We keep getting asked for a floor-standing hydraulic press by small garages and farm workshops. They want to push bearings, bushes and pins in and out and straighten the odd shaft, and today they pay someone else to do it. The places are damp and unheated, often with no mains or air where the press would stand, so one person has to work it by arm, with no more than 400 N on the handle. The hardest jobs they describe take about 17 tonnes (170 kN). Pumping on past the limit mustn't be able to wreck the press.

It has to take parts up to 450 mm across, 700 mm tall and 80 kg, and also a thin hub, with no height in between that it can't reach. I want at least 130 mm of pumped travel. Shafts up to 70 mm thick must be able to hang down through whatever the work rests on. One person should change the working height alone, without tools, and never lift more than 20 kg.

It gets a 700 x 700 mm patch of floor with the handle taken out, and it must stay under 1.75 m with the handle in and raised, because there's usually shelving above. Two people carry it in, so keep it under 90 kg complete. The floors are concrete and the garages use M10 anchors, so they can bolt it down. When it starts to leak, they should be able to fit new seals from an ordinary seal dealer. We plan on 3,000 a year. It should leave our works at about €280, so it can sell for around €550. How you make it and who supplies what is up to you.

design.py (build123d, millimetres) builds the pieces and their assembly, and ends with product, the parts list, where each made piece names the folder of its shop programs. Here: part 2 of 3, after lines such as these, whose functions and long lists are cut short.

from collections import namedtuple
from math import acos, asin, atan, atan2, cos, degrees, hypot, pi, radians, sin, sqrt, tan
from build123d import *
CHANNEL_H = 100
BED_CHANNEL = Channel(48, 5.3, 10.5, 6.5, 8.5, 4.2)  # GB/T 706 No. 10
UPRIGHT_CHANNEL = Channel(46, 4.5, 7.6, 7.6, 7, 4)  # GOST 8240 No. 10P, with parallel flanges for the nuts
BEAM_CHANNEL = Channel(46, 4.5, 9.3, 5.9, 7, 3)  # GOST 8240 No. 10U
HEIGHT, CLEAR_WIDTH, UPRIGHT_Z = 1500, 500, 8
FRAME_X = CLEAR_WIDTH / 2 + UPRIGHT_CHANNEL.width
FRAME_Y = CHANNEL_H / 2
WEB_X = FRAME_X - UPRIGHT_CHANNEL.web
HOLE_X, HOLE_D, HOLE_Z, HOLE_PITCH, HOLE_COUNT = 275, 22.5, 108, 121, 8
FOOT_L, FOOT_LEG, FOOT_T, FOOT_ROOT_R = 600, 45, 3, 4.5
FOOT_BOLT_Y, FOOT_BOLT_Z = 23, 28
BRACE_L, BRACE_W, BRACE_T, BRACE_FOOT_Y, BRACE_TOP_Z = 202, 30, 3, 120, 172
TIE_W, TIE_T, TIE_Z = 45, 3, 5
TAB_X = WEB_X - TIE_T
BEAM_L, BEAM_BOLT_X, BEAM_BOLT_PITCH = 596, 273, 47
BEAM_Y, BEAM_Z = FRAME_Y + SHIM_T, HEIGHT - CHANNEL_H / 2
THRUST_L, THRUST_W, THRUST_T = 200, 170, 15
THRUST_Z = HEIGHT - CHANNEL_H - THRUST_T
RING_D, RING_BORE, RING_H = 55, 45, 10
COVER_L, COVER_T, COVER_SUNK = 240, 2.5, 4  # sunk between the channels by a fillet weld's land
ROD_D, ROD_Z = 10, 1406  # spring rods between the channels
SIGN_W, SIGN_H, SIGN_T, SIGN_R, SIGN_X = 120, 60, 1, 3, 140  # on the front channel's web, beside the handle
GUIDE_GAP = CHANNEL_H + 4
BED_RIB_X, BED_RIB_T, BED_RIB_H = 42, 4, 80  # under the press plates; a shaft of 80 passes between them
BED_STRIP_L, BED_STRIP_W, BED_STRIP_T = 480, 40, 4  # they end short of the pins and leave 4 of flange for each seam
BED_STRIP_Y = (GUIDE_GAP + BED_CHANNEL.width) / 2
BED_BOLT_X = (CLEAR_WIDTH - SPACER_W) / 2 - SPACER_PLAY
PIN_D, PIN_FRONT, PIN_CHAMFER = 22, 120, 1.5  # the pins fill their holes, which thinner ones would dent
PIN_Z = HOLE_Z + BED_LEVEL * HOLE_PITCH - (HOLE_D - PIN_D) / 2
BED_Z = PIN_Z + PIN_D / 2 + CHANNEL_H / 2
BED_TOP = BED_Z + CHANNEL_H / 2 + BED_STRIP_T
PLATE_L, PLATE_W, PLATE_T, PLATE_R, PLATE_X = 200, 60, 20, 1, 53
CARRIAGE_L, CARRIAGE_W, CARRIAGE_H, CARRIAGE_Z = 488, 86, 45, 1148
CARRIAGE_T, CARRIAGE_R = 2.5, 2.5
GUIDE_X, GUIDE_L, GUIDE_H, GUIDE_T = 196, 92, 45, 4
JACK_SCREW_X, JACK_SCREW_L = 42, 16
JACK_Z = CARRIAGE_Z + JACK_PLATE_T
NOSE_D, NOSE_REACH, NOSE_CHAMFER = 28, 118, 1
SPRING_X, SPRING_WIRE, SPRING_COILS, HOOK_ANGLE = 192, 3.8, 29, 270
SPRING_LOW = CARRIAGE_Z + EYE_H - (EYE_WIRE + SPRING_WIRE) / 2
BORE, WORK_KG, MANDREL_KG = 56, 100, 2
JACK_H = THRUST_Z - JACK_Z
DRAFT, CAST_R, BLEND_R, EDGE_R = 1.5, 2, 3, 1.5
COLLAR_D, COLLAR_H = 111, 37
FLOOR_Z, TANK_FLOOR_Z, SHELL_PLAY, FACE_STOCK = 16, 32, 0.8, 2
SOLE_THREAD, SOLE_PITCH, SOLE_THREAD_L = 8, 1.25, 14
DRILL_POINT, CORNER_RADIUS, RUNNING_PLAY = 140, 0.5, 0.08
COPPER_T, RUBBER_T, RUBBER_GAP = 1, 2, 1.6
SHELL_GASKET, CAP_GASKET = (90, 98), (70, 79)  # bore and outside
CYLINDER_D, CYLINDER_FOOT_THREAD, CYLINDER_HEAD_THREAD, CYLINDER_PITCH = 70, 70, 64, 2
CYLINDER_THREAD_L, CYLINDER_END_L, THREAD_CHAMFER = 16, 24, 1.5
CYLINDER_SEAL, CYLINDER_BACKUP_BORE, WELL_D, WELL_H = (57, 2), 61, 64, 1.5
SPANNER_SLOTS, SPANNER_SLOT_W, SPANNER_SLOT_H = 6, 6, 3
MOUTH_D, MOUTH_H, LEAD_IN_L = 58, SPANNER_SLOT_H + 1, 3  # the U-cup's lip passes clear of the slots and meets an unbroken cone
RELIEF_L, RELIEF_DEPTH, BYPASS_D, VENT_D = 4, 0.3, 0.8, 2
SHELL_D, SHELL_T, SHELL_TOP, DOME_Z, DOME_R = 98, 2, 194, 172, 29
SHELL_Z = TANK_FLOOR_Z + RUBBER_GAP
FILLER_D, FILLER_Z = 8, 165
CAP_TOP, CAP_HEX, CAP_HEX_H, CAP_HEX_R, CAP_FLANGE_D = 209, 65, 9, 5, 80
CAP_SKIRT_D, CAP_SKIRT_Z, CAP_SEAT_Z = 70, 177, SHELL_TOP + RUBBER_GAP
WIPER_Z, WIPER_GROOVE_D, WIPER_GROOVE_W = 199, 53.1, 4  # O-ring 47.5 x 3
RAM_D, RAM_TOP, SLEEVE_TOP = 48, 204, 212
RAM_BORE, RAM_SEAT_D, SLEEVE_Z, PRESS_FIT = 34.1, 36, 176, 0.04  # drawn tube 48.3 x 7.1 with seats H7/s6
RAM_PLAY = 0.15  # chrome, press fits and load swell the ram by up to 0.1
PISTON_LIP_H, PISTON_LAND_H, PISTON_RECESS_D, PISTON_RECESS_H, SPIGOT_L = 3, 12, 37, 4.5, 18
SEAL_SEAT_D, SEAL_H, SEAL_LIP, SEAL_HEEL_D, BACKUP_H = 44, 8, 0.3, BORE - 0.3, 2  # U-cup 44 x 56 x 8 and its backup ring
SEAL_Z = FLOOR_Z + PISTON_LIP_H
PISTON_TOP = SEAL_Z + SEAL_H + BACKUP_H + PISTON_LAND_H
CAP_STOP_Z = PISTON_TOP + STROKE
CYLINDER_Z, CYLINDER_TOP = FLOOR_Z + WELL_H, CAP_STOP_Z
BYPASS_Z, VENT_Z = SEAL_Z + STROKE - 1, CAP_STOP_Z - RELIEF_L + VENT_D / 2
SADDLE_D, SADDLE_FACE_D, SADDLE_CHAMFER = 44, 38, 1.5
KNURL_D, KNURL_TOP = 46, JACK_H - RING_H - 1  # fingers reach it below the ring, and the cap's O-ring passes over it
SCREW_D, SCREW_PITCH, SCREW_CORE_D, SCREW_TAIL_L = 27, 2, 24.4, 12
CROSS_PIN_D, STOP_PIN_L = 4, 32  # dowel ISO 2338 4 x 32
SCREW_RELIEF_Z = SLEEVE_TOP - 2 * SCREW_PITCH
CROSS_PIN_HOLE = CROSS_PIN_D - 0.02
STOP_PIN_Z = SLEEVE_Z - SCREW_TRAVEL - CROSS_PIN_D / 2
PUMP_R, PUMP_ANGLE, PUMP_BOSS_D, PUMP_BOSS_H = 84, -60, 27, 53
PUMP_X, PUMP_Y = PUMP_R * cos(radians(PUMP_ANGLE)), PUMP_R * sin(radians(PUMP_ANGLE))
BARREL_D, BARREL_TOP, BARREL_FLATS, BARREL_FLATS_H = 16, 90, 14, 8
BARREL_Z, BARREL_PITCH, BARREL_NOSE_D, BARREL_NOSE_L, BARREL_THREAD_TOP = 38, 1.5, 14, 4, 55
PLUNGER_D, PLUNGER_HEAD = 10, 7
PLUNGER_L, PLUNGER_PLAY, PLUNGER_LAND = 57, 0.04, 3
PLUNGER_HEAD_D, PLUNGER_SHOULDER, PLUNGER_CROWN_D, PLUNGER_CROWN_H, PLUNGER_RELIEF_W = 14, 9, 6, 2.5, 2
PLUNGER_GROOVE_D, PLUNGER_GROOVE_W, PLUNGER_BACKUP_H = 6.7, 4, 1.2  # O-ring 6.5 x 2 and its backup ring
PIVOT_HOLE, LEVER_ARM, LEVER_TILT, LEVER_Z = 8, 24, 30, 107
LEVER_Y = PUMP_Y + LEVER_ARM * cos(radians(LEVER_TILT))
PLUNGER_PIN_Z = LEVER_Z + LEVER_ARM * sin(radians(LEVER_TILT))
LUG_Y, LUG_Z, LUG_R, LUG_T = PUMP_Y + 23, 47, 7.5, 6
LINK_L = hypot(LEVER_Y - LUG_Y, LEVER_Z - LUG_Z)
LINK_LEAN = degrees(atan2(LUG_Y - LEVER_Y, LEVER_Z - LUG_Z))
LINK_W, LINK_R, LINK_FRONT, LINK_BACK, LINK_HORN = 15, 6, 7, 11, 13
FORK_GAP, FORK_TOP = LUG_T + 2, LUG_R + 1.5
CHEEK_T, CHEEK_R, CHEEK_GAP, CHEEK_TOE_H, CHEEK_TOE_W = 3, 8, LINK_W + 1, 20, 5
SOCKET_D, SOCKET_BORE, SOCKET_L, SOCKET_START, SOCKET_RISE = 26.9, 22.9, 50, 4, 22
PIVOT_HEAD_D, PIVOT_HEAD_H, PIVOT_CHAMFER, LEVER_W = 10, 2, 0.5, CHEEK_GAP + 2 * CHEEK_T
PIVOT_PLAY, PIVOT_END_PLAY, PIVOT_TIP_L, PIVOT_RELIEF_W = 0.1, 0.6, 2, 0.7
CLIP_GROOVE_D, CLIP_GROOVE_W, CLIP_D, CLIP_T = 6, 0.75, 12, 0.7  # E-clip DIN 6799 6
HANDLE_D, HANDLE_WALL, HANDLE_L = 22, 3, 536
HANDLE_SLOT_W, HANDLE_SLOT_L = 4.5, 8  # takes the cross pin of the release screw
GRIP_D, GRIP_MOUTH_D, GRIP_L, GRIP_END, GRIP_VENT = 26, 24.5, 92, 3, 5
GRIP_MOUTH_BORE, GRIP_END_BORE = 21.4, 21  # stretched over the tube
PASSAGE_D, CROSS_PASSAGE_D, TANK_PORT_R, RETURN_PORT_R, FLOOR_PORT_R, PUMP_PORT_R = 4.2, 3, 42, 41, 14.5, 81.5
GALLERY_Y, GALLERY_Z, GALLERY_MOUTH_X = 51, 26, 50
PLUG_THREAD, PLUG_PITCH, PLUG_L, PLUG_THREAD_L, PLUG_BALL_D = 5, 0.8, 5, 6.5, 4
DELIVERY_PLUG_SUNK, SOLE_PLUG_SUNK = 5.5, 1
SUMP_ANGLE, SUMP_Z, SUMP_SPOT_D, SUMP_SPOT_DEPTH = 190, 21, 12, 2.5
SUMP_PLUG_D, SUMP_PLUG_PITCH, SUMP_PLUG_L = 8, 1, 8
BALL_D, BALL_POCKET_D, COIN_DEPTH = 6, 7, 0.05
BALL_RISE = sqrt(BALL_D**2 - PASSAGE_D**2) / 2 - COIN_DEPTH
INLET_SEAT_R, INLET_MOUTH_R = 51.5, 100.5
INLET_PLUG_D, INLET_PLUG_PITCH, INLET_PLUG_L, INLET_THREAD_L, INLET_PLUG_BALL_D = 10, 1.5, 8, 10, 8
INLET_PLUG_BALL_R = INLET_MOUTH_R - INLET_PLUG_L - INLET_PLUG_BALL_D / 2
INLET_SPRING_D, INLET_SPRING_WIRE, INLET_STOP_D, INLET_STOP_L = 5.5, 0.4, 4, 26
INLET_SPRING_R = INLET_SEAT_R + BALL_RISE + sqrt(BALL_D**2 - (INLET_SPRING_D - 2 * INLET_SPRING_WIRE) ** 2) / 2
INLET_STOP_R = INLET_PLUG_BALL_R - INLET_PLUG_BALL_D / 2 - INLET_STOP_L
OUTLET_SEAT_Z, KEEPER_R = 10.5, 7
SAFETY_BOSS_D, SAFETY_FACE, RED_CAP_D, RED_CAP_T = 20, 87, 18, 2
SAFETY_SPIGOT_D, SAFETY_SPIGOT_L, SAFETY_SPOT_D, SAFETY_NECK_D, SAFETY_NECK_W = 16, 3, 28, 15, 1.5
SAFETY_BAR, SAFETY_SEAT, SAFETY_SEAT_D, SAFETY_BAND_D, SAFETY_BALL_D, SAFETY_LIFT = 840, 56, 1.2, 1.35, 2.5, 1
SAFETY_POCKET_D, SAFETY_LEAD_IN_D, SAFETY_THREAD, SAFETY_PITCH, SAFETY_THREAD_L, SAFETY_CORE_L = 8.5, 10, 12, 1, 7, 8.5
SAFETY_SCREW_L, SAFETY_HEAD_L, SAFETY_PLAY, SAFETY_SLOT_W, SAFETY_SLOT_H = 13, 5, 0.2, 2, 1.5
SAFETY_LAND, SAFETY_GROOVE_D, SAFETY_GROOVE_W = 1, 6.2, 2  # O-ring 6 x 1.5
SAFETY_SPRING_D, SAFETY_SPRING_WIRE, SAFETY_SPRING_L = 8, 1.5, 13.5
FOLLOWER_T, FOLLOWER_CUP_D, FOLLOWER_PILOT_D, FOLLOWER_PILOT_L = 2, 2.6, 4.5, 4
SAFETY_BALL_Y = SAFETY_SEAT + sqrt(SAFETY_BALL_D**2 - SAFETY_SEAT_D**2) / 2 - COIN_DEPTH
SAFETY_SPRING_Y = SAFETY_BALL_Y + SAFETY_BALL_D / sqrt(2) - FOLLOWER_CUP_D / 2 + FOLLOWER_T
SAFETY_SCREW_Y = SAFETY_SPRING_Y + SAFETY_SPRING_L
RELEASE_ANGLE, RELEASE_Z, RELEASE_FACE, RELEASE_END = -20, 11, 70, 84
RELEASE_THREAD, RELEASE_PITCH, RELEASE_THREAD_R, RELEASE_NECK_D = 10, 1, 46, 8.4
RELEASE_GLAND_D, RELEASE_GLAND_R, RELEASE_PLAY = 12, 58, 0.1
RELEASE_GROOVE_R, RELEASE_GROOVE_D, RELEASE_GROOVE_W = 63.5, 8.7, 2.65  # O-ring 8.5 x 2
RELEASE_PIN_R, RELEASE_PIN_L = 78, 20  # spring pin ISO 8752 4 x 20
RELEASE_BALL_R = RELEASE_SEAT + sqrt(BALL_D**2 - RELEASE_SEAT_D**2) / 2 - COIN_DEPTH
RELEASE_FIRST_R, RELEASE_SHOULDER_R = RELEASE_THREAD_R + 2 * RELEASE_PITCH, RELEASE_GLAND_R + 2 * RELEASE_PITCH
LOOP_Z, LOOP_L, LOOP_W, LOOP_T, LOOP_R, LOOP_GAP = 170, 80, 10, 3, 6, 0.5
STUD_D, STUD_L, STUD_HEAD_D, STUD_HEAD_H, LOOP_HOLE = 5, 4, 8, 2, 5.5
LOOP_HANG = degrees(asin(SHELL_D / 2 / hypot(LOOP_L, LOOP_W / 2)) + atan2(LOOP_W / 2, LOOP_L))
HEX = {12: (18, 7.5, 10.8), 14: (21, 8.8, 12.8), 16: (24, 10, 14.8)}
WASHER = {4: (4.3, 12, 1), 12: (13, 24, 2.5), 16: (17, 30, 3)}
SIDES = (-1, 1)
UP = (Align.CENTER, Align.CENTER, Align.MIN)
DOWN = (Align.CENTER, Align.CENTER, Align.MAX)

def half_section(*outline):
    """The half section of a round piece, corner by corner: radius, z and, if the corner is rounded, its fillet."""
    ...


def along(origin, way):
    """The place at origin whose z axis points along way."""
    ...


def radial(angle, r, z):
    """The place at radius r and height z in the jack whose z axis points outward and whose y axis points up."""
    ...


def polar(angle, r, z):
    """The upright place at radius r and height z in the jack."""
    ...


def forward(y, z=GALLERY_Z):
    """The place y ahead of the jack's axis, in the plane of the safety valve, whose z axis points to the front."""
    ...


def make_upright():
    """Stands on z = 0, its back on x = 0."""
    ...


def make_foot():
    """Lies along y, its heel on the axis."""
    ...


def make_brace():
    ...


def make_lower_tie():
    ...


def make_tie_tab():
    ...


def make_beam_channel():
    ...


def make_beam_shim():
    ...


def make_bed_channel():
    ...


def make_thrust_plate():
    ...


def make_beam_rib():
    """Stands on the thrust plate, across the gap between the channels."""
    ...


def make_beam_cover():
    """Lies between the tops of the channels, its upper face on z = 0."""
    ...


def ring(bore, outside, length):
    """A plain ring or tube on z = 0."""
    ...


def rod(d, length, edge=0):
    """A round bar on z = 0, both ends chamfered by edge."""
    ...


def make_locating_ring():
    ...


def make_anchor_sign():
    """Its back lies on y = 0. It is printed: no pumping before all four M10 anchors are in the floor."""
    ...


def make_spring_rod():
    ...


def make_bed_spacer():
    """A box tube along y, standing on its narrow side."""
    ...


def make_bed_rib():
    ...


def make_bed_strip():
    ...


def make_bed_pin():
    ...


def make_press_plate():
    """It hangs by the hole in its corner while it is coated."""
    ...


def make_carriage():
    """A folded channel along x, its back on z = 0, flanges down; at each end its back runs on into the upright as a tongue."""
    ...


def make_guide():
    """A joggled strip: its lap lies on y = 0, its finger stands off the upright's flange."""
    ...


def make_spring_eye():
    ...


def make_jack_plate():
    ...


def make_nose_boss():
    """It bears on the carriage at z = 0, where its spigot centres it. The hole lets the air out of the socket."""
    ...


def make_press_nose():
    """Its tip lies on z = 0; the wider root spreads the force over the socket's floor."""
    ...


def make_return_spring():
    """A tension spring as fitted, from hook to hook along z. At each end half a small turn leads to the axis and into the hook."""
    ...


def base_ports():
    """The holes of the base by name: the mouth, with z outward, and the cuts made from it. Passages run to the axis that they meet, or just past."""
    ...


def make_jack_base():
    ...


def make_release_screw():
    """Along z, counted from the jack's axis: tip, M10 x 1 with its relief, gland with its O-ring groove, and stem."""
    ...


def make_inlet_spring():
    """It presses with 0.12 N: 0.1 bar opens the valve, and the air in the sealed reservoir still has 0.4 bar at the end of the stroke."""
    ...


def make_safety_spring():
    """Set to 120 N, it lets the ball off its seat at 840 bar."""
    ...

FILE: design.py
def make_safety_follower():
    """The spring stands on z = 0; a cup of 90 degrees centres the ball."""
    cup, head, pilot = FOLLOWER_CUP_D / 2, SAFETY_SPRING_D / 2, FOLLOWER_PILOT_D / 2
    with BuildPart() as follower:
        revolve(half_section((0, cup - FOLLOWER_T), (cup, -FOLLOWER_T), (head - 1, -FOLLOWER_T), (head, 1 - FOLLOWER_T), (head, 0), (pilot, 0),
                             (pilot, FOLLOWER_PILOT_L - 0.5), (pilot - 0.5, FOLLOWER_PILOT_L), (0, FOLLOWER_PILOT_L)), Axis.Z)
    return follower.part


def make_safety_screw():
    """The spring bears on z = 0: nose with its O-ring groove, and slotted head M12 x 1. A turn is 290 bar."""
    nose, root, thread = (SAFETY_POCKET_D - SAFETY_PLAY) / 2, SAFETY_GROOVE_D / 2, SAFETY_THREAD / 2
    far, head, edge = SAFETY_LAND + SAFETY_GROOVE_W, SAFETY_SCREW_L - SAFETY_HEAD_L, SAFETY_PITCH / 2
    with BuildPart() as screw:
        revolve(half_section((0, 0), (nose - 0.3, 0), (nose, 0.3), (nose, SAFETY_LAND), (root, SAFETY_LAND), (root, far), (nose, far),
                             (nose, head, CORNER_RADIUS), (thread - edge, head), (thread, head + edge), (thread, SAFETY_SCREW_L - edge),
                             (thread - edge, SAFETY_SCREW_L), (0, SAFETY_SCREW_L)), Axis.Z)
        with BuildSketch(Plane.XY.offset(SAFETY_SCREW_L)):
            Rectangle(2 * SAFETY_THREAD, SAFETY_SLOT_W)
        extrude(amount=-SAFETY_SLOT_H, mode=Mode.SUBTRACT)
    return screw.part


def make_safety_cap():
    with BuildPart() as cap:
        with Locations((0, 0, RED_CAP_T)):
            Cylinder(RED_CAP_D / 2, RED_CAP_T + SAFETY_SPIGOT_L - 0.3, align=DOWN)
        fillet(cap.edges().sort_by(Axis.Z)[-1], 1)
        Cylinder(SAFETY_SPIGOT_D / 2 - 0.15, SAFETY_SPIGOT_L - SAFETY_NECK_W + 0.2, align=DOWN, mode=Mode.SUBTRACT)
        Cylinder(SAFETY_NECK_D / 2, SAFETY_SPIGOT_L, align=DOWN, mode=Mode.SUBTRACT)
    return cap.part


# Jack: cylinder, reservoir and ram, each drawn at its height above the sole

def make_cylinder():
    """M70 x 2 into the base, M64 x 2 into the cap; both threads run out, so that no relief weakens the wall."""
    bore, mouth, outer, head = BORE / 2, MOUTH_D / 2, CYLINDER_D / 2, CYLINDER_HEAD_THREAD / 2
    high, cone = CYLINDER_TOP - CYLINDER_END_L, CYLINDER_TOP - MOUTH_H
    with BuildPart() as cylinder:
        revolve(half_section((bore, CYLINDER_Z), (outer - THREAD_CHAMFER, CYLINDER_Z), (outer, CYLINDER_Z + THREAD_CHAMFER),
                             (outer, high - outer + head), (head, high), (head, CYLINDER_TOP - THREAD_CHAMFER),
                             (head - THREAD_CHAMFER, CYLINDER_TOP), (mouth, CYLINDER_TOP), (mouth, cone), (bore, cone - LEAD_IN_L)), Axis.Z)
        # The slots take the toothed socket that tightens the cylinder, and vent the room above the piston
        with BuildSketch(Plane.XY.offset(CYLINDER_TOP)):
            with PolarLocations(bore, SPANNER_SLOTS, start_angle=90):
                Rectangle(CYLINDER_D - BORE, SPANNER_SLOT_W)
        extrude(amount=-SPANNER_SLOT_H, mode=Mode.SUBTRACT)
        # The seal uncovers the bypass at the end of the stroke; the hole is fine and its edge rounded, so that the seal bridges it
        with Locations(radial(90, 0, BYPASS_Z)):
            Cylinder(BYPASS_D / 2, CYLINDER_D, align=UP, mode=Mode.SUBTRACT)
    return cylinder.part


def shell_neck(dome_r):
    """The radius at which the neck's face cuts the dome."""
    return SHELL_D / 2 - DOME_R + sqrt(dome_r**2 - (SHELL_TOP - DOME_Z) ** 2)


def make_shell():
    outer, inner = SHELL_D / 2, SHELL_D / 2 - SHELL_T
    rim, lip = (shell_neck(DOME_R), SHELL_TOP), (shell_neck(DOME_R - SHELL_T), SHELL_TOP)
    with BuildPart() as shell:
        with BuildSketch(Plane.XZ):
            with BuildLine():
                Polyline((inner, DOME_Z), (inner, SHELL_Z), (outer, SHELL_Z), (outer, DOME_Z))
                RadiusArc((outer, DOME_Z), rim, -DOME_R)
                Line(rim, lip)
                RadiusArc(lip, (inner, DOME_Z), DOME_R - SHELL_T)
            make_face()
        revolve(axis=Axis.Z)
        with Locations(radial(90, 0, FILLER_Z)):
            Cylinder(FILLER_D / 2, SHELL_D, align=UP, mode=Mode.SUBTRACT)
    return shell.part


def make_shell_gasket():
    return ring(*SHELL_GASKET, RUBBER_T)


def make_cap_gasket():
    return ring(*CAP_GASKET, RUBBER_T)


def top_cap_crown():
    """Flange and hexagon, which stay as cast."""
    neck = CAP_TOP - CAP_HEX_H
    with BuildPart() as crown:
        with BuildSketch(Plane.XY.offset(CAP_SEAT_Z)):
            Circle(CAP_FLANGE_D / 2)
        extrude(amount=neck - CAP_SEAT_Z, taper=DRAFT)
        with BuildSketch(Plane.XY.offset(neck)) as flats:
            RegularPolygon(CAP_HEX / 2, 6, major_radius=False)
            fillet(flats.vertices(), CAP_HEX_R)
        extrude(amount=CAP_HEX_H, taper=DRAFT)
        fillet(crown.edges().filter_by_position(Axis.Z, neck - 0.01, neck + 0.01), EDGE_R)
        fillet(crown.edges().group_by(Axis.Z)[-1], CAST_R)
    return crown.part


def make_top_cap():
    guide, thread, skirt, groove = RAM_D / 2, CYLINDER_HEAD_THREAD / 2, CAP_SKIRT_D / 2, WIPER_GROOVE_D / 2
    relief, last = thread + RELIEF_DEPTH, CAP_STOP_Z - RELIEF_L
    low, high = WIPER_Z - WIPER_GROOVE_W / 2, WIPER_Z + WIPER_GROOVE_W / 2
    with BuildPart() as cap:
        add(top_cap_crown())
        revolve(half_section((0, CAP_SKIRT_Z), (skirt - 1, CAP_SKIRT_Z), (skirt, CAP_SKIRT_Z + 2), (skirt, CAP_SEAT_Z, CORNER_RADIUS),
                             (skirt + 1, CAP_SEAT_Z), (0, CAP_TOP - CAP_HEX_H)), Axis.Z)
        # M64 x 2 with its relief, the face that stops cylinder and piston, and the ram's guide with its O-ring groove
        revolve(half_section((0, CAP_SKIRT_Z), (relief, CAP_SKIRT_Z), (thread, CAP_SKIRT_Z + RELIEF_DEPTH), (thread, last), (relief, last),
                             (relief, CAP_STOP_Z), (guide + 0.5, CAP_STOP_Z), (guide, CAP_STOP_Z + 1.5), (guide, low), (groove, low),
                             (groove, high), (guide, high), (guide, CAP_TOP), (0, CAP_TOP)), Axis.Z, mode=Mode.SUBTRACT)
        # Vents the room above the piston to the reservoir
        with Locations(radial(90, 0, VENT_Z)):
            Cylinder(VENT_D / 2, CAP_FLANGE_D, align=UP, mode=Mode.SUBTRACT)
    return cap.part


def make_ram():
    """A ground tube, bored at each end for a spigot; the upper end leads into the cap's O-ring."""
    bore, seat, outer = RAM_BORE / 2, RAM_SEAT_D / 2, (RAM_D - RAM_PLAY) / 2
    low, high = PISTON_TOP + SPIGOT_L + 1, SLEEVE_Z - 1
    with BuildPart() as ram:
        revolve(half_section((seat + 0.6, PISTON_TOP), (outer - 0.5, PISTON_TOP), (outer, PISTON_TOP + 0.5), (outer, RAM_TOP - 1.5),
                             (outer - 0.5, RAM_TOP), (seat + 0.6, RAM_TOP), (seat, RAM_TOP - 1.5), (seat, high), (bore, high - 2),
                             (bore, low + 2), (seat, low), (seat, PISTON_TOP + 1.5)), Axis.Z)
    return ram.part


def make_piston():
    """The recess clears the outlet valve's keeper; the lip holds seal and backup ring on their seat."""
    lip, seat, land, spigot = RAM_D / 2, SEAL_SEAT_D / 2, (BORE - RUNNING_PLAY) / 2, (RAM_SEAT_D + PRESS_FIT) / 2
    recess, roof, under, top = PISTON_RECESS_D / 2, FLOOR_Z + PISTON_RECESS_H, PISTON_TOP - PISTON_LAND_H, PISTON_TOP + SPIGOT_L
    with BuildPart() as piston:
        revolve(half_section((0, roof), (recess, roof, CORNER_RADIUS), (recess, FLOOR_Z), (lip - 1, FLOOR_Z), (lip, FLOOR_Z + 2), (lip, SEAL_Z),
                             (seat, SEAL_Z), (seat, under), (land, under), (land, PISTON_TOP - 0.5), (land - 0.5, PISTON_TOP),
                             (spigot, PISTON_TOP, CORNER_RADIUS), (spigot, top - 2), (spigot - 0.5, top), (0, top)), Axis.Z)
    return piston.part


def make_ram_sleeve():
    thread, spigot, flange = SCREW_D / 2, (RAM_SEAT_D + PRESS_FIT) / 2, RAM_D / 2 - 0.1
    with BuildPart() as sleeve:
        revolve(half_section((thread, SLEEVE_Z), (spigot - 0.5, SLEEVE_Z), (spigot, SLEEVE_Z + 2), (spigot, RAM_TOP, CORNER_RADIUS),
                             (flange, RAM_TOP), (flange, SLEEVE_TOP - 2), (flange - 1, SLEEVE_TOP), (thread, SLEEVE_TOP)), Axis.Z)
        chamfer([e for e in sleeve.edges().filter_by(GeomType.CIRCLE) if abs(e.radius - thread) < 0.01], RELIEF_DEPTH)
    return sleeve.part


def make_extension_screw():
    """M27 x 2, turned by its knurled collar while the saddle stays in the ring; the pin in its tail keeps it from being run out too far."""
    thread, core, knurl, saddle = SCREW_D / 2, SCREW_CORE_D / 2, KNURL_D / 2, SADDLE_D / 2
    end, start = STOP_PIN_Z - SCREW_TAIL_L / 2, STOP_PIN_Z + SCREW_TAIL_L / 2
    with BuildPart() as screw:
        revolve(half_section((0, end), (core - 1, end), (core, end + 1), (core, start), (thread, start + thread - core), (thread, SCREW_RELIEF_Z),
                             (core, SCREW_RELIEF_Z), (core, SLEEVE_TOP), (knurl - 0.5, SLEEVE_TOP), (knurl, SLEEVE_TOP + 0.5),
                             (knurl, KNURL_TOP), (saddle, KNURL_TOP + knurl - saddle, CORNER_RADIUS),
                             (saddle, JACK_H - SADDLE_CHAMFER), (SADDLE_FACE_D / 2, JACK_H), (0, JACK_H)), Axis.Z)
        with Locations(along((0, 0, STOP_PIN_Z), (0, 1, 0))):
            Hole(CROSS_PIN_HOLE / 2)
    return screw.part


def make_piston_seal():
    """A U-cup, its lips toward the oil. Without pressure only the lips rub; the heel stands clear of the bore."""
    inner, outer, heel = SEAL_SEAT_D / 2, BORE / 2, SEAL_HEEL_D / 2
    with BuildPart() as seal:
        revolve(half_section((inner - SEAL_LIP, 0), (inner + 1.8, 0), (inner + 2.4, SEAL_H / 2), (outer - 2.4, SEAL_H / 2), (outer - 1.4, 0),
                             (outer + SEAL_LIP, 0), (heel, SEAL_H / 2), (heel, SEAL_H), (inner, SEAL_H), (inner, SEAL_H / 2)), Axis.Z)
    return seal.part


def make_filler_plug():
    neck = FILLER_D / 2
    with BuildPart() as plug:
        revolve(half_section((0, -5.5), (neck - 0.5, -5.5), (neck + 0.7, -SHELL_T - 0.5), (neck + 0.2, -SHELL_T - 0.3), (neck + 0.2, 0),
                             (neck + 2.5, 0), (neck + 2.5, 1.5), (neck + 1, 2.5), (0, 2.5)), Axis.Z)
    return plug.part


def make_carrying_loop():
    """A strap that hangs down from its pivots on the x axis."""
    inner = SHELL_D / 2 + LOOP_GAP
    with BuildPart() as loop:
        with BuildSketch(Plane.XZ):
            RectangleRounded(2 * (inner + LOOP_T), 2 * (LOOP_L + LOOP_T), LOOP_R + LOOP_T)
            RectangleRounded(2 * inner, 2 * LOOP_L, LOOP_R, mode=Mode.SUBTRACT)
            Rectangle(4 * inner, 2 * LOOP_L, align=(Align.CENTER, Align.MIN), mode=Mode.SUBTRACT)
        extrude(amount=LOOP_W / 2, both=True)
        with BuildSketch(Plane.YZ.offset(inner), Plane.YZ.offset(-inner - LOOP_T)):
            Circle(LOOP_W / 2)
        extrude(amount=LOOP_T)
        with Locations(Plane.YZ):
            Hole(LOOP_HOLE / 2)
    return loop.part


def make_loop_stud():
    pin, head = STUD_D / 2, STUD_HEAD_D / 2
    with BuildPart() as stud:
        revolve(half_section((0, -STUD_L), (pin, -STUD_L), (pin, 0, 0.3), (head, 0, 0.3), (head, STUD_HEAD_H, EDGE_R), (0, STUD_HEAD_H)), Axis.Z)
    return stud.part


# Jack: pump and lever

def make_pump_barrel():
    bore, nose, outer, start = PLUNGER_D / 2, BARREL_NOSE_D / 2, BARREL_D / 2, BARREL_Z + BARREL_NOSE_L
    with BuildPart() as barrel:
        revolve(half_section((bore, BARREL_Z), (nose, BARREL_Z), (nose, start), (outer, start + 1), (outer, BARREL_TOP - 0.5),
                             (outer - 0.5, BARREL_TOP), (bore + 0.5, BARREL_TOP), (bore, BARREL_TOP - 1.5)), Axis.Z)
        with Locations([(0, s * (BARREL_FLATS + BARREL_D) / 2, BARREL_TOP) for s in SIDES]):
            Box(BARREL_D, BARREL_D, BARREL_FLATS_H, align=DOWN, mode=Mode.SUBTRACT)
    return barrel.part


def make_plunger():
    """About its pin, which lies along x. The shoulder of its head ends the stroke on the barrel."""
    outer, root, groove = (PLUNGER_D - PLUNGER_PLAY) / 2, PLUNGER_GROOVE_D / 2, PLUNGER_LAND - PLUNGER_L
    head, neck, relief = PLUNGER_HEAD_D / 2, PLUNGER_D / 2 - RELIEF_DEPTH, -PLUNGER_SHOULDER - PLUNGER_RELIEF_W
    with BuildPart() as plunger:
        revolve(half_section((0, -PLUNGER_L), (outer - 0.5, -PLUNGER_L), (outer, 1 - PLUNGER_L), (outer, groove), (root, groove),
                             (root, groove + PLUNGER_GROOVE_W), (outer, groove + PLUNGER_GROOVE_W), (outer, relief), (neck, relief),
                             (neck, -PLUNGER_SHOULDER), (head, -PLUNGER_SHOULDER), (head, PLUNGER_HEAD - PLUNGER_CROWN_H),
                             (PLUNGER_CROWN_D / 2, PLUNGER_HEAD), (0, PLUNGER_HEAD)), Axis.Z)
        with Locations(Plane.YZ):
            Hole(PIVOT_HOLE / 2)
    return plunger.part


def link_side():
    """The link seen from the side, about its lower pivot. Its horn stops the socket at the top of the stroke."""
    tilt = radians(LEVER_TILT + LINK_LEAN)
    horn = [(h * tan(tilt) - SOCKET_START / cos(tilt), LINK_L + h) for h in (LINK_HORN, LINK_FRONT)]
    with BuildSketch() as side:
        Polygon((-LINK_FRONT, -LUG_R), (LINK_BACK, -LUG_R), (LINK_BACK, LINK_L + LINK_HORN), *horn, (-LINK_FRONT, LINK_L + LINK_FRONT), align=None)
        fillet([v for v in side.vertices() if v.X < -LINK_R or v.Y < 0], LINK_R)
    return side.sketch


def make_pump_link():
    """It stands on its lower pivot, where its fork straddles the lug of the base."""
    with BuildPart() as link:
        extrude(Plane.YZ * link_side(), LINK_W / 2, both=True)
        Box(FORK_GAP, 2 * LINK_BACK, 2 * FORK_TOP, mode=Mode.SUBTRACT)
        with Locations([along((0, 0, z), (1, 0, 0)) for z in (0, LINK_L)]):
            Hole(PIVOT_HOLE / 2)
    return link.part


def make_socket_cheek():
    """Flat, about the link's pivot, x toward the hand. Its toe stands behind the tube and stops the handle."""
    top = SOCKET_RISE - sqrt(SOCKET_D**2 - CHEEK_GAP**2) / 2
    toe, round_end = SOCKET_START - CHEEK_TOE_W, CHEEK_R * cos(pi / 4)
    nose = (LEVER_ARM + round_end, -round_end)
    tip = nose[0] + round_end + top - CHEEK_T
    with BuildPart() as cheek:
        with BuildSketch():
            with BuildLine():
                Polyline(nose, (tip, top - CHEEK_T), (tip, top), (SOCKET_START, top), (SOCKET_START, CHEEK_TOE_H),
                         (toe, CHEEK_TOE_H), (-CHEEK_R, CHEEK_T), (-CHEEK_R, 0))
                RadiusArc((-CHEEK_R, 0), (0, -CHEEK_R), -CHEEK_R)
                Line((0, -CHEEK_R), (LEVER_ARM, -CHEEK_R))
                RadiusArc((LEVER_ARM, -CHEEK_R), nose, -CHEEK_R)
            make_face()
            with Locations((0, 0), (LEVER_ARM, 0)):
                Circle(PIVOT_HOLE / 2, mode=Mode.SUBTRACT)
        extrude(amount=CHEEK_T / 2, both=True)
    return cheek.part


def make_socket_tube():
    return ring(SOCKET_BORE, SOCKET_D, SOCKET_L)


def pivot_pin(grip):
    """Its head lies below z = 0; a relief lets it seat, and the groove beyond the grip takes an E-clip."""
    head, pin, root, edge = PIVOT_HEAD_D / 2, (PIVOT_HOLE - PIVOT_PLAY) / 2, CLIP_GROOVE_D / 2, PIVOT_CHAMFER
    near = grip + PIVOT_END_PLAY
    far, end = near + CLIP_GROOVE_W, near + CLIP_GROOVE_W + PIVOT_TIP_L
    with BuildPart() as pivot:
        revolve(half_section((0, -PIVOT_HEAD_H), (head - edge, -PIVOT_HEAD_H), (head, edge - PIVOT_HEAD_H), (head, 0), (pin - RELIEF_DEPTH, 0),
                             (pin - RELIEF_DEPTH, PIVOT_RELIEF_W), (pin, PIVOT_RELIEF_W), (pin, near), (root, near), (root, far), (pin, far),
                             (pin, end - edge), (pin - edge, end), (0, end)), Axis.Z)
    return pivot.part


def make_link_pin():
    return pivot_pin(LINK_W)


def make_lever_pin():
    return pivot_pin(LEVER_W)


def make_handle():
    with BuildPart() as handle:
        add(ring(HANDLE_D - 2 * HANDLE_WALL, HANDLE_D, HANDLE_L))
        with BuildSketch(Plane.XZ):
            Rectangle(HANDLE_SLOT_W, 2 * HANDLE_SLOT_L)
        extrude(amount=HANDLE_D, both=True, mode=Mode.SUBTRACT)
    return handle.part


def make_grip():
    """The handle's end lies on z = 0."""
    mouth = GRIP_END - GRIP_L
    with BuildPart() as grip:
        revolve(half_section((GRIP_MOUTH_BORE / 2, mouth), (GRIP_MOUTH_D / 2, mouth), (GRIP_D / 2, GRIP_END),
                             (GRIP_VENT / 2, GRIP_END), (GRIP_VENT / 2, 0), (GRIP_END_BORE / 2, 0)), Axis.Z)
        fillet(grip.edges().group_by(Axis.Z)[-1].filter_by(GeomType.CIRCLE).sort_by(SortBy.RADIUS)[-1], GRIP_END)
    return grip.part


# Standard parts

def hexagon(flats, height):
    """A bolt head or nut blank on z = 0, its corners chamfered on both faces."""
    corner = flats / sqrt(3)
    drop = 0.8 * (corner - flats / 2)
    with BuildPart() as blank:
        with BuildSketch():
            RegularPolygon(corner, 6)
        extrude(amount=height)
        revolve(half_section((0, 0), (flats / 2 - 0.1, 0), (corner + 0.1, drop), (corner + 0.1, height - drop),
                             (flats / 2 - 0.1, height), (0, height)), Axis.Z, mode=Mode.INTERSECT)
    return blank.part


def shank(d, length):
    return half_section((0, 0), (0, -length), (d / 2 - 0.6, -length), (d / 2, 0.6 - length), (d / 2, 0))

def make_hex_bolt(d, length):
    with BuildPart() as bolt:
        add(hexagon(*HEX[d][:2]))
        revolve(shank(d, length), Axis.Z)
    return bolt.part


def make_hex_nut(d):
    with BuildPart() as nut:
        add(hexagon(HEX[d][0], HEX[d][2]))
        Hole(d / 2)
    return nut.part


def make_socket_screw(d, length, key, head_d=0, head_h=0, edge=0):
    """A cap or button screw; without a head, a set screw."""
    with BuildPart() as screw:
        revolve(shank(d, length), Axis.Z)
        if head_d:
            Cylinder(head_d / 2, head_h, align=UP)
            fillet(screw.edges().sort_by(Axis.Z)[-1], edge)
        with BuildSketch(Plane.XY.offset(head_h)):
            RegularPolygon(key / 2, 6, major_radius=False)
        extrude(amount=-(0.55 * head_h or 0.39 * length), mode=Mode.SUBTRACT)
    return screw.part


def make_e_clip():
    """Three tongues bear on the groove's floor; the mouth opens toward +x."""
    with BuildPart() as clip:
        with BuildSketch():
            Circle(CLIP_D / 2)
            Circle(CLIP_GROOVE_D / 2, mode=Mode.SUBTRACT)
            Rectangle(CLIP_D, 0.82 * CLIP_GROOVE_D, align=(Align.MIN, Align.CENTER), mode=Mode.SUBTRACT)
            with PolarLocations(CLIP_GROOVE_D / 2, 2, start_angle=120, angular_range=240):
                Circle(0.28 * CLIP_GROOVE_D, mode=Mode.SUBTRACT)
        extrude(amount=CLIP_T)
    return clip.part


def make_spring_pin(d, length, wall, slit):
    """ISO 8752, nearly closed by its hole."""
    with BuildPart() as pin:
        add(rod(d + 0.08, length, wall / 2))
        Hole(d / 2 - wall)
        Box(d, slit, length, align=(Align.MIN, Align.CENTER, Align.MIN), mode=Mode.SUBTRACT)
    return pin.part


def make_ball(d):
    with BuildPart() as ball:
        Sphere(d / 2)
    return ball.part


def make_o_ring(bore, cord):
    with BuildPart() as o_ring:
        Torus((bore + cord) / 2, cord / 2)
    return o_ring.part


if __name__ == "__main__":
    upright, foot, brace, tie_tab = make_upright(), make_foot(), make_brace(), make_tie_tab()
    beam_channel, beam_shim, spring_rod, bed_channel = make_beam_channel(), make_beam_shim(), make_spring_rod(), make_bed_channel()
    bed_spacer, bed_rib, bed_strip = make_bed_spacer(), make_bed_rib(), make_bed_strip()
    bed_pin, press_plate = make_bed_pin(), make_press_plate()
    guide, spring_eye, return_spring = make_guide(), make_spring_eye(), make_return_spring()
    loop_stud, socket_cheek, lever_pin, pivot_clip = make_loop_stud(), make_socket_cheek(), make_lever_pin(), make_e_clip()
    base_bolt, base_nut, base_washer = make_hex_bolt(12, 30), make_hex_nut(12), ring(*WASHER[12])
    brace_washer = ring(*WASHER[12][:2], FOOT_T)
    beam_bolt, beam_nut, beam_washer = make_hex_bolt(16, 35), make_hex_nut(16), ring(*WASHER[16])
    bed_bolt, bed_nut = make_hex_bolt(14, 130), make_hex_nut(14)
    jack_screw = make_socket_screw(SOLE_THREAD, JACK_SCREW_L, 6, 13, 8, 0.8)
    passage_plug, plug_ball = make_socket_screw(PLUG_THREAD, PLUG_L, 2.5), make_ball(PLUG_BALL_D)

    jack = Pos(0, 0, JACK_Z)
    tilt = radians(LEVER_TILT)
    handle_way = (0, -cos(tilt), sin(tilt))
    lever = jack * Location(Plane((PUMP_X, LEVER_Y, LEVER_Z), x_dir=handle_way, z_dir=(-1, 0, 0)))
    socket = lever * Pos(SOCKET_START, SOCKET_RISE) * Rot(0, 90, 0)
    plunger = jack * Pos(PUMP_X, PUMP_Y, PLUNGER_PIN_Z)
    plunger_groove = plunger * Pos(0, 0, PLUNGER_LAND - PLUNGER_L)
    lug = jack * Pos(PUMP_X, LUG_Y, LUG_Z)
    # The pivots of link, socket and plunger: the place of each pin's head, and its grip. The link's pin draws out away from the shell.
    pivots = [(Pos(centre.position) * Rot(0, 0, turn) * Rot(0, 90, 0) * Pos(0, 0, -grip / 2), grip)
              for centre, grip, turn in ((lug, LINK_W, 180), (lever, LEVER_W, 0), (plunger, LEVER_W, 0))]
    release = jack * radial(RELEASE_ANGLE, 0, RELEASE_Z)
    inlet = jack * radial(PUMP_ANGLE, 0, GALLERY_Z)
    outlet = jack * polar(PUMP_ANGLE, FLOOR_PORT_R, OUTLET_SEAT_Z + BALL_RISE)
    keeper = jack * polar(PUMP_ANGLE, KEEPER_R, FLOOR_Z)
    plugs = [base_ports()[name][0] * Pos(0, 0, -sunk)
             for name, sunk in (("delivery", DELIVERY_PLUG_SUNK), ("gallery", 0), ("drain drop", SOLE_PLUG_SUNK), ("drain", 0))]

    # The M12 joints: side, y, z, and the outer and inner face of what each clamps
    foot_x, brace_x = FRAME_X + FOOT_T, FRAME_X + FOOT_T + BRACE_T
    base_joints = [(s, t * y, z, outer, inner)
                   for y, z, outer, inner in ((FOOT_BOLT_Y, FOOT_BOLT_Z, foot_x, TAB_X), (BRACE_FOOT_Y, FOOT_BOLT_Z, brace_x, FRAME_X),
                                              (FOOT_BOLT_Y, BRACE_TOP_Z, brace_x, WEB_X))
                   for s in SIDES for t in SIDES]
    braces = [Plane((s * foot_x, t * (FOOT_BOLT_Y + BRACE_FOOT_Y) / 2, (FOOT_BOLT_Z + BRACE_TOP_Z) / 2),
                    x_dir=(0, t * (FOOT_BOLT_Y - BRACE_FOOT_Y), BRACE_TOP_Z - FOOT_BOLT_Z), z_dir=(s, 0, 0)) for s in SIDES for t in SIDES]
    guides = [Plane((s * GUIDE_X, t * CARRIAGE_W / 2, CARRIAGE_Z - CARRIAGE_H / 2), x_dir=(s, 0, 0), z_dir=(0, 0, s * t))
              for t in SIDES for s in SIDES]
    # The M16 joints of the top beam: x, side, z
    beam_joints = [(s * BEAM_BOLT_X, t, BEAM_Z + u * BEAM_BOLT_PITCH / 2) for t in SIDES for s in SIDES for u in SIDES]
    shims = [Plane((s * BEAM_BOLT_X, t * FRAME_Y, BEAM_Z), x_dir=(0, 0, 1), z_dir=(0, t, 0)) for t in SIDES for s in SIDES]
    beam_y, bed_y = BEAM_Y + BEAM_CHANNEL.web, GUIDE_GAP / 2 + BED_CHANNEL.web

    assembly = Compound(children=[
        *[Rot(0, 0, a) * Pos(-FRAME_X, 0, UPRIGHT_Z) * upright for a in (0, 180)],  # Upright
        *[Rot(0, 0, a) * Pos(-foot_x, 0, 0) * foot for a in (0, 180)],  # Foot
        *[Location(place) * brace for place in braces],  # Brace
        Pos(0, 0, TIE_Z + TIE_T / 2) * make_lower_tie(),  # Lower tie-1
        *[Location(Plane((s * TAB_X, 0, FOOT_BOLT_Z), x_dir=(0, s, 0), z_dir=(s, 0, 0))) * tie_tab for s in SIDES],  # Tie tab
        *[along((s * FRAME_X, t * FOOT_BOLT_Y, BRACE_TOP_Z), (s, 0, 0)) * brace_washer for s in SIDES for t in SIDES],  # Brace washer
        *[along((s * outer, y, z), (s, 0, 0)) * base_washer for s, y, z, outer, inner in base_joints],  # Base washer
        *[along((s * (outer + WASHER[12][2]), y, z), (s, 0, 0)) * base_bolt for s, y, z, outer, inner in base_joints],  # Base bolt
        *[along((s * inner, y, z), (-s, 0, 0)) * base_nut for s, y, z, outer, inner in base_joints],  # Base nut
        *[Rot(0, 0, a) * Pos(0, BEAM_Y, BEAM_Z) * beam_channel for a in (180, 0)],  # Beam channel
        Pos(0, 0, THRUST_Z) * make_thrust_plate(),  # Thrust plate-1
        Pos(0, 0, THRUST_Z - RING_H) * make_locating_ring(),  # Locating ring-1
        Pos(0, 0, THRUST_Z + THRUST_T) * make_beam_rib(),  # Beam rib-1
        Pos(0, 0, HEIGHT - COVER_SUNK) * make_beam_cover(),  # Beam cover-1
        *[along((s * SPRING_X, -BEAM_Y, ROD_Z), (0, 1, 0)) * spring_rod for s in SIDES],  # Spring rod
        *[Location(place) * beam_shim for place in shims],  # Beam shim
        *[along((x, t * beam_y, z), (0, t, 0)) * beam_washer for x, t, z in beam_joints],  # Beam washer
        *[along((x, t * (beam_y + WASHER[16][2]), z), (0, t, 0)) * beam_bolt for x, t, z in beam_joints],  # Beam bolt
        *[along((x, t * (FRAME_Y - UPRIGHT_CHANNEL.root), z), (0, -t, 0)) * beam_nut for x, t, z in beam_joints],  # Beam nut
        Pos(SIGN_X, -beam_y, BEAM_Z) * make_anchor_sign(),  # Anchor sign-1
        *[Rot(0, 0, a) * Pos(0, GUIDE_GAP / 2, BED_Z) * bed_channel for a in (180, 0)],  # Bed channel
        *[Pos(s * BED_BOLT_X, 0, BED_Z) * bed_spacer for s in SIDES],  # Bed spacer
        *[Pos(s * BED_RIB_X, 0, BED_Z) * bed_rib for s in SIDES],  # Bed rib
        *[Pos(0, t * BED_STRIP_Y, BED_Z + s * (CHANNEL_H + BED_STRIP_T) / 2) * bed_strip for s in SIDES for t in SIDES],  # Bed strip
        *[along((s * BED_BOLT_X, bed_y, BED_Z), (0, 1, 0)) * bed_bolt for s in SIDES],  # Bed bolt
        *[along((s * BED_BOLT_X, -bed_y, BED_Z), (0, -1, 0)) * bed_nut for s in SIDES],  # Bed nut
        *[along((s * HOLE_X, -PIN_FRONT, PIN_Z), (0, 1, 0)) * bed_pin for s in SIDES],  # Bed pin
        *[Pos(s * PLATE_X, 0, BED_TOP + PLATE_T / 2) * Rot(a, 0, 0) * press_plate for s, a in zip(SIDES, (0, 180))],  # Press plate
        Pos(0, 0, CARRIAGE_Z) * make_carriage(),  # Carriage-1
        *[Location(place) * guide for place in guides],  # Guide
        *[Pos(s * SPRING_X, 0, CARRIAGE_Z) * spring_eye for s in SIDES],  # Spring eye
        *[Rot(0, 0, a) * Pos(SPRING_X, 0, SPRING_LOW) * return_spring for a in (180, 0)],  # Return spring
        Pos(0, 0, CARRIAGE_Z) * make_jack_plate(),  # Jack plate-1
        Pos(0, 0, CARRIAGE_Z - CARRIAGE_T) * make_nose_boss(),  # Nose boss-1
        Pos(0, 0, CARRIAGE_Z - NOSE_REACH) * make_press_nose(),  # Press nose-1
        *[along((s * JACK_SCREW_X, 0, CARRIAGE_Z - CARRIAGE_T), (0, 0, -1)) * jack_screw for s in SIDES],  # Jack screw
        jack * make_jack_base(),  # Jack base-1
        *[jack * place * Pos(0, 0, -PLUG_L - PLUG_BALL_D / 2) * plug_ball for place in plugs],  # Plug ball
        *[jack * place * passage_plug for place in plugs],  # Passage plug
        jack * radial(SUMP_ANGLE, COLLAR_D / 2, SUMP_Z) * make_socket_screw(SUMP_PLUG_D, SUMP_PLUG_L, 4),  # Sump plug-1
        inlet * Pos(0, 0, INLET_SEAT_R + BALL_RISE) * make_ball(BALL_D),  # Inlet ball-1
        inlet * Pos(0, 0, INLET_SPRING_R) * make_inlet_spring(),  # Inlet spring-1
        inlet * Pos(0, 0, INLET_STOP_R) * rod(INLET_STOP_D, INLET_STOP_L, 0.4),  # Inlet stop-1
        inlet * Pos(0, 0, INLET_PLUG_BALL_R) * make_ball(INLET_PLUG_BALL_D),  # Inlet plug ball-1
        inlet * Pos(0, 0, INLET_MOUTH_R) * make_socket_screw(INLET_PLUG_D, INLET_PLUG_L, 5),  # Inlet plug-1
        outlet * make_ball(BALL_D),  # Outlet ball-1
        keeper * ring(*WASHER[4]),  # Keeper washer-1
        keeper * Pos(0, 0, WASHER[4][2]) * make_socket_screw(4, 6, 2.5, 7.6, 2.2, 1.8),  # Keeper screw-1
        jack * forward(SAFETY_BALL_Y) * make_ball(SAFETY_BALL_D),  # Safety ball-1
        jack * forward(SAFETY_SPRING_Y) * make_safety_follower(),  # Safety follower-1
        jack * forward(SAFETY_SPRING_Y) * make_safety_spring(),  # Safety spring-1
        jack * forward(SAFETY_SCREW_Y) * make_safety_screw(),  # Safety screw-1
        jack * forward(SAFETY_SCREW_Y + SAFETY_LAND + SAFETY_GROOVE_W / 2) * make_o_ring(6, 1.5),  # Safety seal-1
        jack * forward(SAFETY_FACE) * make_safety_cap(),  # Safety cap-1
        release * Pos(0, 0, RELEASE_BALL_R) * make_ball(BALL_D),  # Release ball-1
        release * make_release_screw(),  # Release screw-1
        release * Pos(0, 0, RELEASE_GROOVE_R) * make_o_ring(8.5, 2),  # Release seal-1
        release * along((0, -RELEASE_PIN_L / 2, RELEASE_PIN_R), (0, 1, 0)) * make_spring_pin(CROSS_PIN_D, RELEASE_PIN_L, 0.8, 0.5),  # Release pin-1
        jack * Pos(0, 0, FLOOR_Z) * ring(CYLINDER_BACKUP_BORE, WELL_D, WELL_H),  # Cylinder backup ring-1
        jack * Pos(0, 0, FLOOR_Z + WELL_H / 2) * make_o_ring(*CYLINDER_SEAL),  # Cylinder seal-1
        jack * make_cylinder(),  # Cylinder-1
        jack * Pos(0, 0, TANK_FLOOR_Z) * make_shell_gasket(),  # Shell gasket-1
        jack * make_shell(),  # Shell-1
        jack * radial(90, SHELL_D / 2, FILLER_Z) * make_filler_plug(),  # Filler plug-1
        *[jack * radial(a, SHELL_D / 2 + STUD_L, LOOP_Z) * loop_stud for a in (180, 0)],  # Loop stud
        jack * Pos(0, 0, LOOP_Z) * Rot(LOOP_HANG, 0, 0) * make_carrying_loop(),  # Carrying loop-1
        jack * Pos(0, 0, CAP_SEAT_Z - RUBBER_T) * make_cap_gasket(),  # Cap gasket-1
        jack * make_top_cap(),  # Top cap-1
        jack * Pos(0, 0, WIPER_Z) * make_o_ring(47.5, 3),  # Ram seal-1
        jack * make_ram(),  # Ram-1
        jack * make_piston(),  # Piston-1
        jack * Pos(0, 0, SEAL_Z) * make_piston_seal(),  # Piston seal-1
        jack * Pos(0, 0, SEAL_Z + SEAL_H) * ring(SEAL_SEAT_D, BORE - RUNNING_PLAY, BACKUP_H),  # Piston backup ring-1
        jack * make_ram_sleeve(),  # Ram sleeve-1
        jack * make_extension_screw(),  # Extension screw-1
        jack * along((0, -STOP_PIN_L / 2, STOP_PIN_Z), (0, 1, 0)) * rod(CROSS_PIN_D, STOP_PIN_L, 0.4),  # Stop pin-1
        jack * Pos(PUMP_X, PUMP_Y, BARREL_Z - COPPER_T) * ring(PLUNGER_D, BARREL_NOSE_D, COPPER_T),  # Barrel gasket-1
        jack * Pos(PUMP_X, PUMP_Y, 0) * make_pump_barrel(),  # Pump barrel-1
        plunger * make_plunger(),  # Plunger-1
        plunger_groove * Pos(0, 0, (PLUNGER_GROOVE_W - PLUNGER_BACKUP_H) / 2) * make_o_ring(6.5, 2),  # Plunger seal-1
        plunger_groove * Pos(0, 0, PLUNGER_GROOVE_W - PLUNGER_BACKUP_H) * ring(PLUNGER_GROOVE_D, PLUNGER_D, PLUNGER_BACKUP_H),  # Plunger backup ring-1
        lug * Rot(LINK_LEAN, 0, 0) * make_pump_link(),  # Pump link-1
        pivots[0][0] * make_link_pin(),  # Link pin-1
        *[lever * Pos(0, 0, -s * (CHEEK_GAP + CHEEK_T) / 2) * socket_cheek for s in SIDES],  # Socket cheek
        *[head * lever_pin for head, grip in pivots[1:]],  # Lever pin
        *[head * Pos(0, 0, grip + PIVOT_END_PLAY) * pivot_clip for head, grip in pivots],  # Pivot clip
        socket * make_socket_tube(),  # Socket tube-1
        socket * make_handle(),  # Handle-1
        socket * Pos(0, 0, HANDLE_L) * make_grip(),  # Grip-1
    ])

    def copies(name, *numbers):
        return [f"{name}-{n}" for n in numbers]

    def one(*names):
        return [f"{name}-1" for name in names]

    def point(place, z=0):
        return list((place * Pos(0, 0, z)).position)

    def way(place):
        return list(place.z_axis.direction)

    def put(names, source=(0, 0, 1), travel=40):
        return {"put": names, "from": list(source), "travel": travel}

    def thread(male, d, pitch, low, high, x=0, y=0):
        return {"male": male, "d": d, "pitch": pitch, "from": [x, y, low], "to": [x, y, high]}

    LEFT, RIGHT, FRONT, REAR, BELOW = (-1, 0, 0), (1, 0, 0), (0, -1, 0), (0, 1, 0), (0, 0, -1)
    S235, S355, C45, CRMO, IRON = "mild steel S235", "structural steel S355", "steel C45", "alloy steel 42CrMo4", "ductile iron GJS-600"
    BLACK, ZINC, BRIGHT = "black paint", "zinc steel", "steel"

    # 42CrMo4 is bought quenched and tempered: bar yields at 750 MPa, the tubes of cylinder and ram (walls under 8) at 900, 2.2 times their stress.
    # Bed pins and press plates are hardened to 36 HRC. The springs' steel is music wire EN 10270-1 DH
    made = {
        "Upright": (S355, BLACK), "Foot": (S235, BLACK), "Brace": (S235, BLACK), "Lower tie": (S235, BLACK), "Tie tab": (S235, BLACK),
        "Beam channel": (S355, BLACK), "Thrust plate": (S355, BLACK), "Beam rib": (S355, BLACK), "Beam cover": (S355, BLACK),
        "Locating ring": (S235, BLACK), "Spring rod": (S235, BLACK),
        "Bed channel": (S355, BLACK), "Bed spacer": (S355, BLACK), "Bed rib": (S355, BLACK), "Bed strip": (S355, BLACK), "Bed pin": (CRMO, ZINC), "Press plate": (CRMO, BLACK),
        "Carriage": (S235, BLACK), "Guide": (S235, BLACK), "Spring eye": (S235, BLACK), "Return spring": ("spring steel", ZINC),
        "Jack plate": (S355, BLACK), "Nose boss": (S355, BLACK), "Press nose": (CRMO, BLACK), "Beam shim": ("steel DC01", "blackened steel"),
        "Jack base": (IRON, BLACK), "Inlet spring": ("spring steel", BRIGHT), "Safety follower": (C45, BRIGHT),
        "Safety spring": ("spring steel", BRIGHT), "Safety screw": (C45, "blackened steel"), "Release screw": (C45, "blackened steel"),
        "Cylinder": (CRMO, BRIGHT), "Shell": ("steel DC01", BLACK), "Shell gasket": ("rubber NBR", "black rubber"),
        "Cap gasket": ("rubber NBR", "black rubber"), "Loop stud": ("cold-heading steel C10C", BLACK), "Carrying loop": (S235, BLACK),
        "Top cap": (IRON, BLACK), "Ram": (CRMO, BRIGHT), "Piston": (CRMO, BRIGHT), "Ram sleeve": (CRMO, "blackened steel"),
        "Extension screw": (CRMO, "blackened steel"), "Pump barrel": (CRMO, BLACK), "Plunger": (CRMO, BRIGHT), "Pump link": (S355, BLACK),
        "Link pin": (CRMO, "blackened steel"), "Lever pin": (CRMO, "blackened steel"),
        "Socket cheek": (S355, BLACK), "Socket tube": (S355, BLACK), "Handle": (S355, BLACK), "Grip": ("rubber NBR", "black rubber"),
    }
    pieces = {name: {"folder": name.lower().replace(" ", "_"), "material": material, "finish": finish} for name, (material, finish) in made.items()}
    for name, threads in {
        "Jack base": [thread(False, CYLINDER_FOOT_THREAD, CYLINDER_PITCH, CYLINDER_Z + RELIEF_L, TANK_FLOOR_Z),
                      thread(False, BARREL_D, BARREL_PITCH, BARREL_Z + BARREL_PITCH, PUMP_BOSS_H, PUMP_X, PUMP_Y),
                      {"male": False, "d": RELEASE_THREAD, "pitch": RELEASE_PITCH, "from": point(radial(RELEASE_ANGLE, RELEASE_THREAD_R, RELEASE_Z)),
                       "to": point(radial(RELEASE_ANGLE, RELEASE_GLAND_R, RELEASE_Z))}],
        "Cylinder": [thread(True, CYLINDER_FOOT_THREAD, CYLINDER_PITCH, CYLINDER_Z, CYLINDER_Z + CYLINDER_THREAD_L),
                     thread(True, CYLINDER_HEAD_THREAD, CYLINDER_PITCH, CYLINDER_TOP - CYLINDER_THREAD_L, CYLINDER_TOP)],
        "Top cap": [thread(False, CYLINDER_HEAD_THREAD, CYLINDER_PITCH, CAP_SKIRT_Z, CAP_STOP_Z - RELIEF_L)],
        "Pump barrel": [thread(True, BARREL_D, BARREL_PITCH, BARREL_Z + BARREL_NOSE_L, BARREL_THREAD_TOP)],
        "Release screw": [thread(True, RELEASE_THREAD, RELEASE_PITCH, RELEASE_FIRST_R, RELEASE_GLAND_R)],
        "Safety screw": [thread(True, SAFETY_THREAD, SAFETY_PITCH, SAFETY_SCREW_L - SAFETY_HEAD_L, SAFETY_SCREW_L)],
        "Ram sleeve": [thread(False, SCREW_D, SCREW_PITCH, SLEEVE_Z, SLEEVE_TOP)],
        "Extension screw": [thread(True, SCREW_D, SCREW_PITCH, STOP_PIN_Z + SCREW_TAIL_L / 2, SCREW_RELIEF_Z)],
    }.items():
        pieces[name]["threads"] = threads
    pieces |= {name: {"bought": standard} for name, standard in {
        "Base washer": "ISO7089 M12", "Base bolt": "ISO4017 M12x30", "Base nut": "ISO4032 M12",
        "Beam washer": "ISO7089 M16", "Beam bolt": "ISO4017 M16x35", "Beam nut": "ISO4032 M16",
        "Bed bolt": "ISO4017 M14x130", "Bed nut": "ISO4032 M14", "Jack screw": f"ISO4762 M8x{JACK_SCREW_L}",
        "Inlet ball": "BALL 6", "Outlet ball": "BALL 6", "Release ball": "BALL 6", "Safety ball": "BALL 2.5", "Plug ball": "BALL 4", "Inlet plug ball": "BALL 8",
        "Keeper screw": "ISO7380 M4x6", "Stop pin": "ISO2338 4x32", "Inlet stop": "ISO2338 4x26",
        "Release seal": "ORING 8.5x2", "Ram seal": "ORING 47.5x3", "Plunger seal": "ORING 6.5x2", "Safety seal": "ORING 6x1.5", "Cylinder seal": "ORING 57x2",
    }.items()}
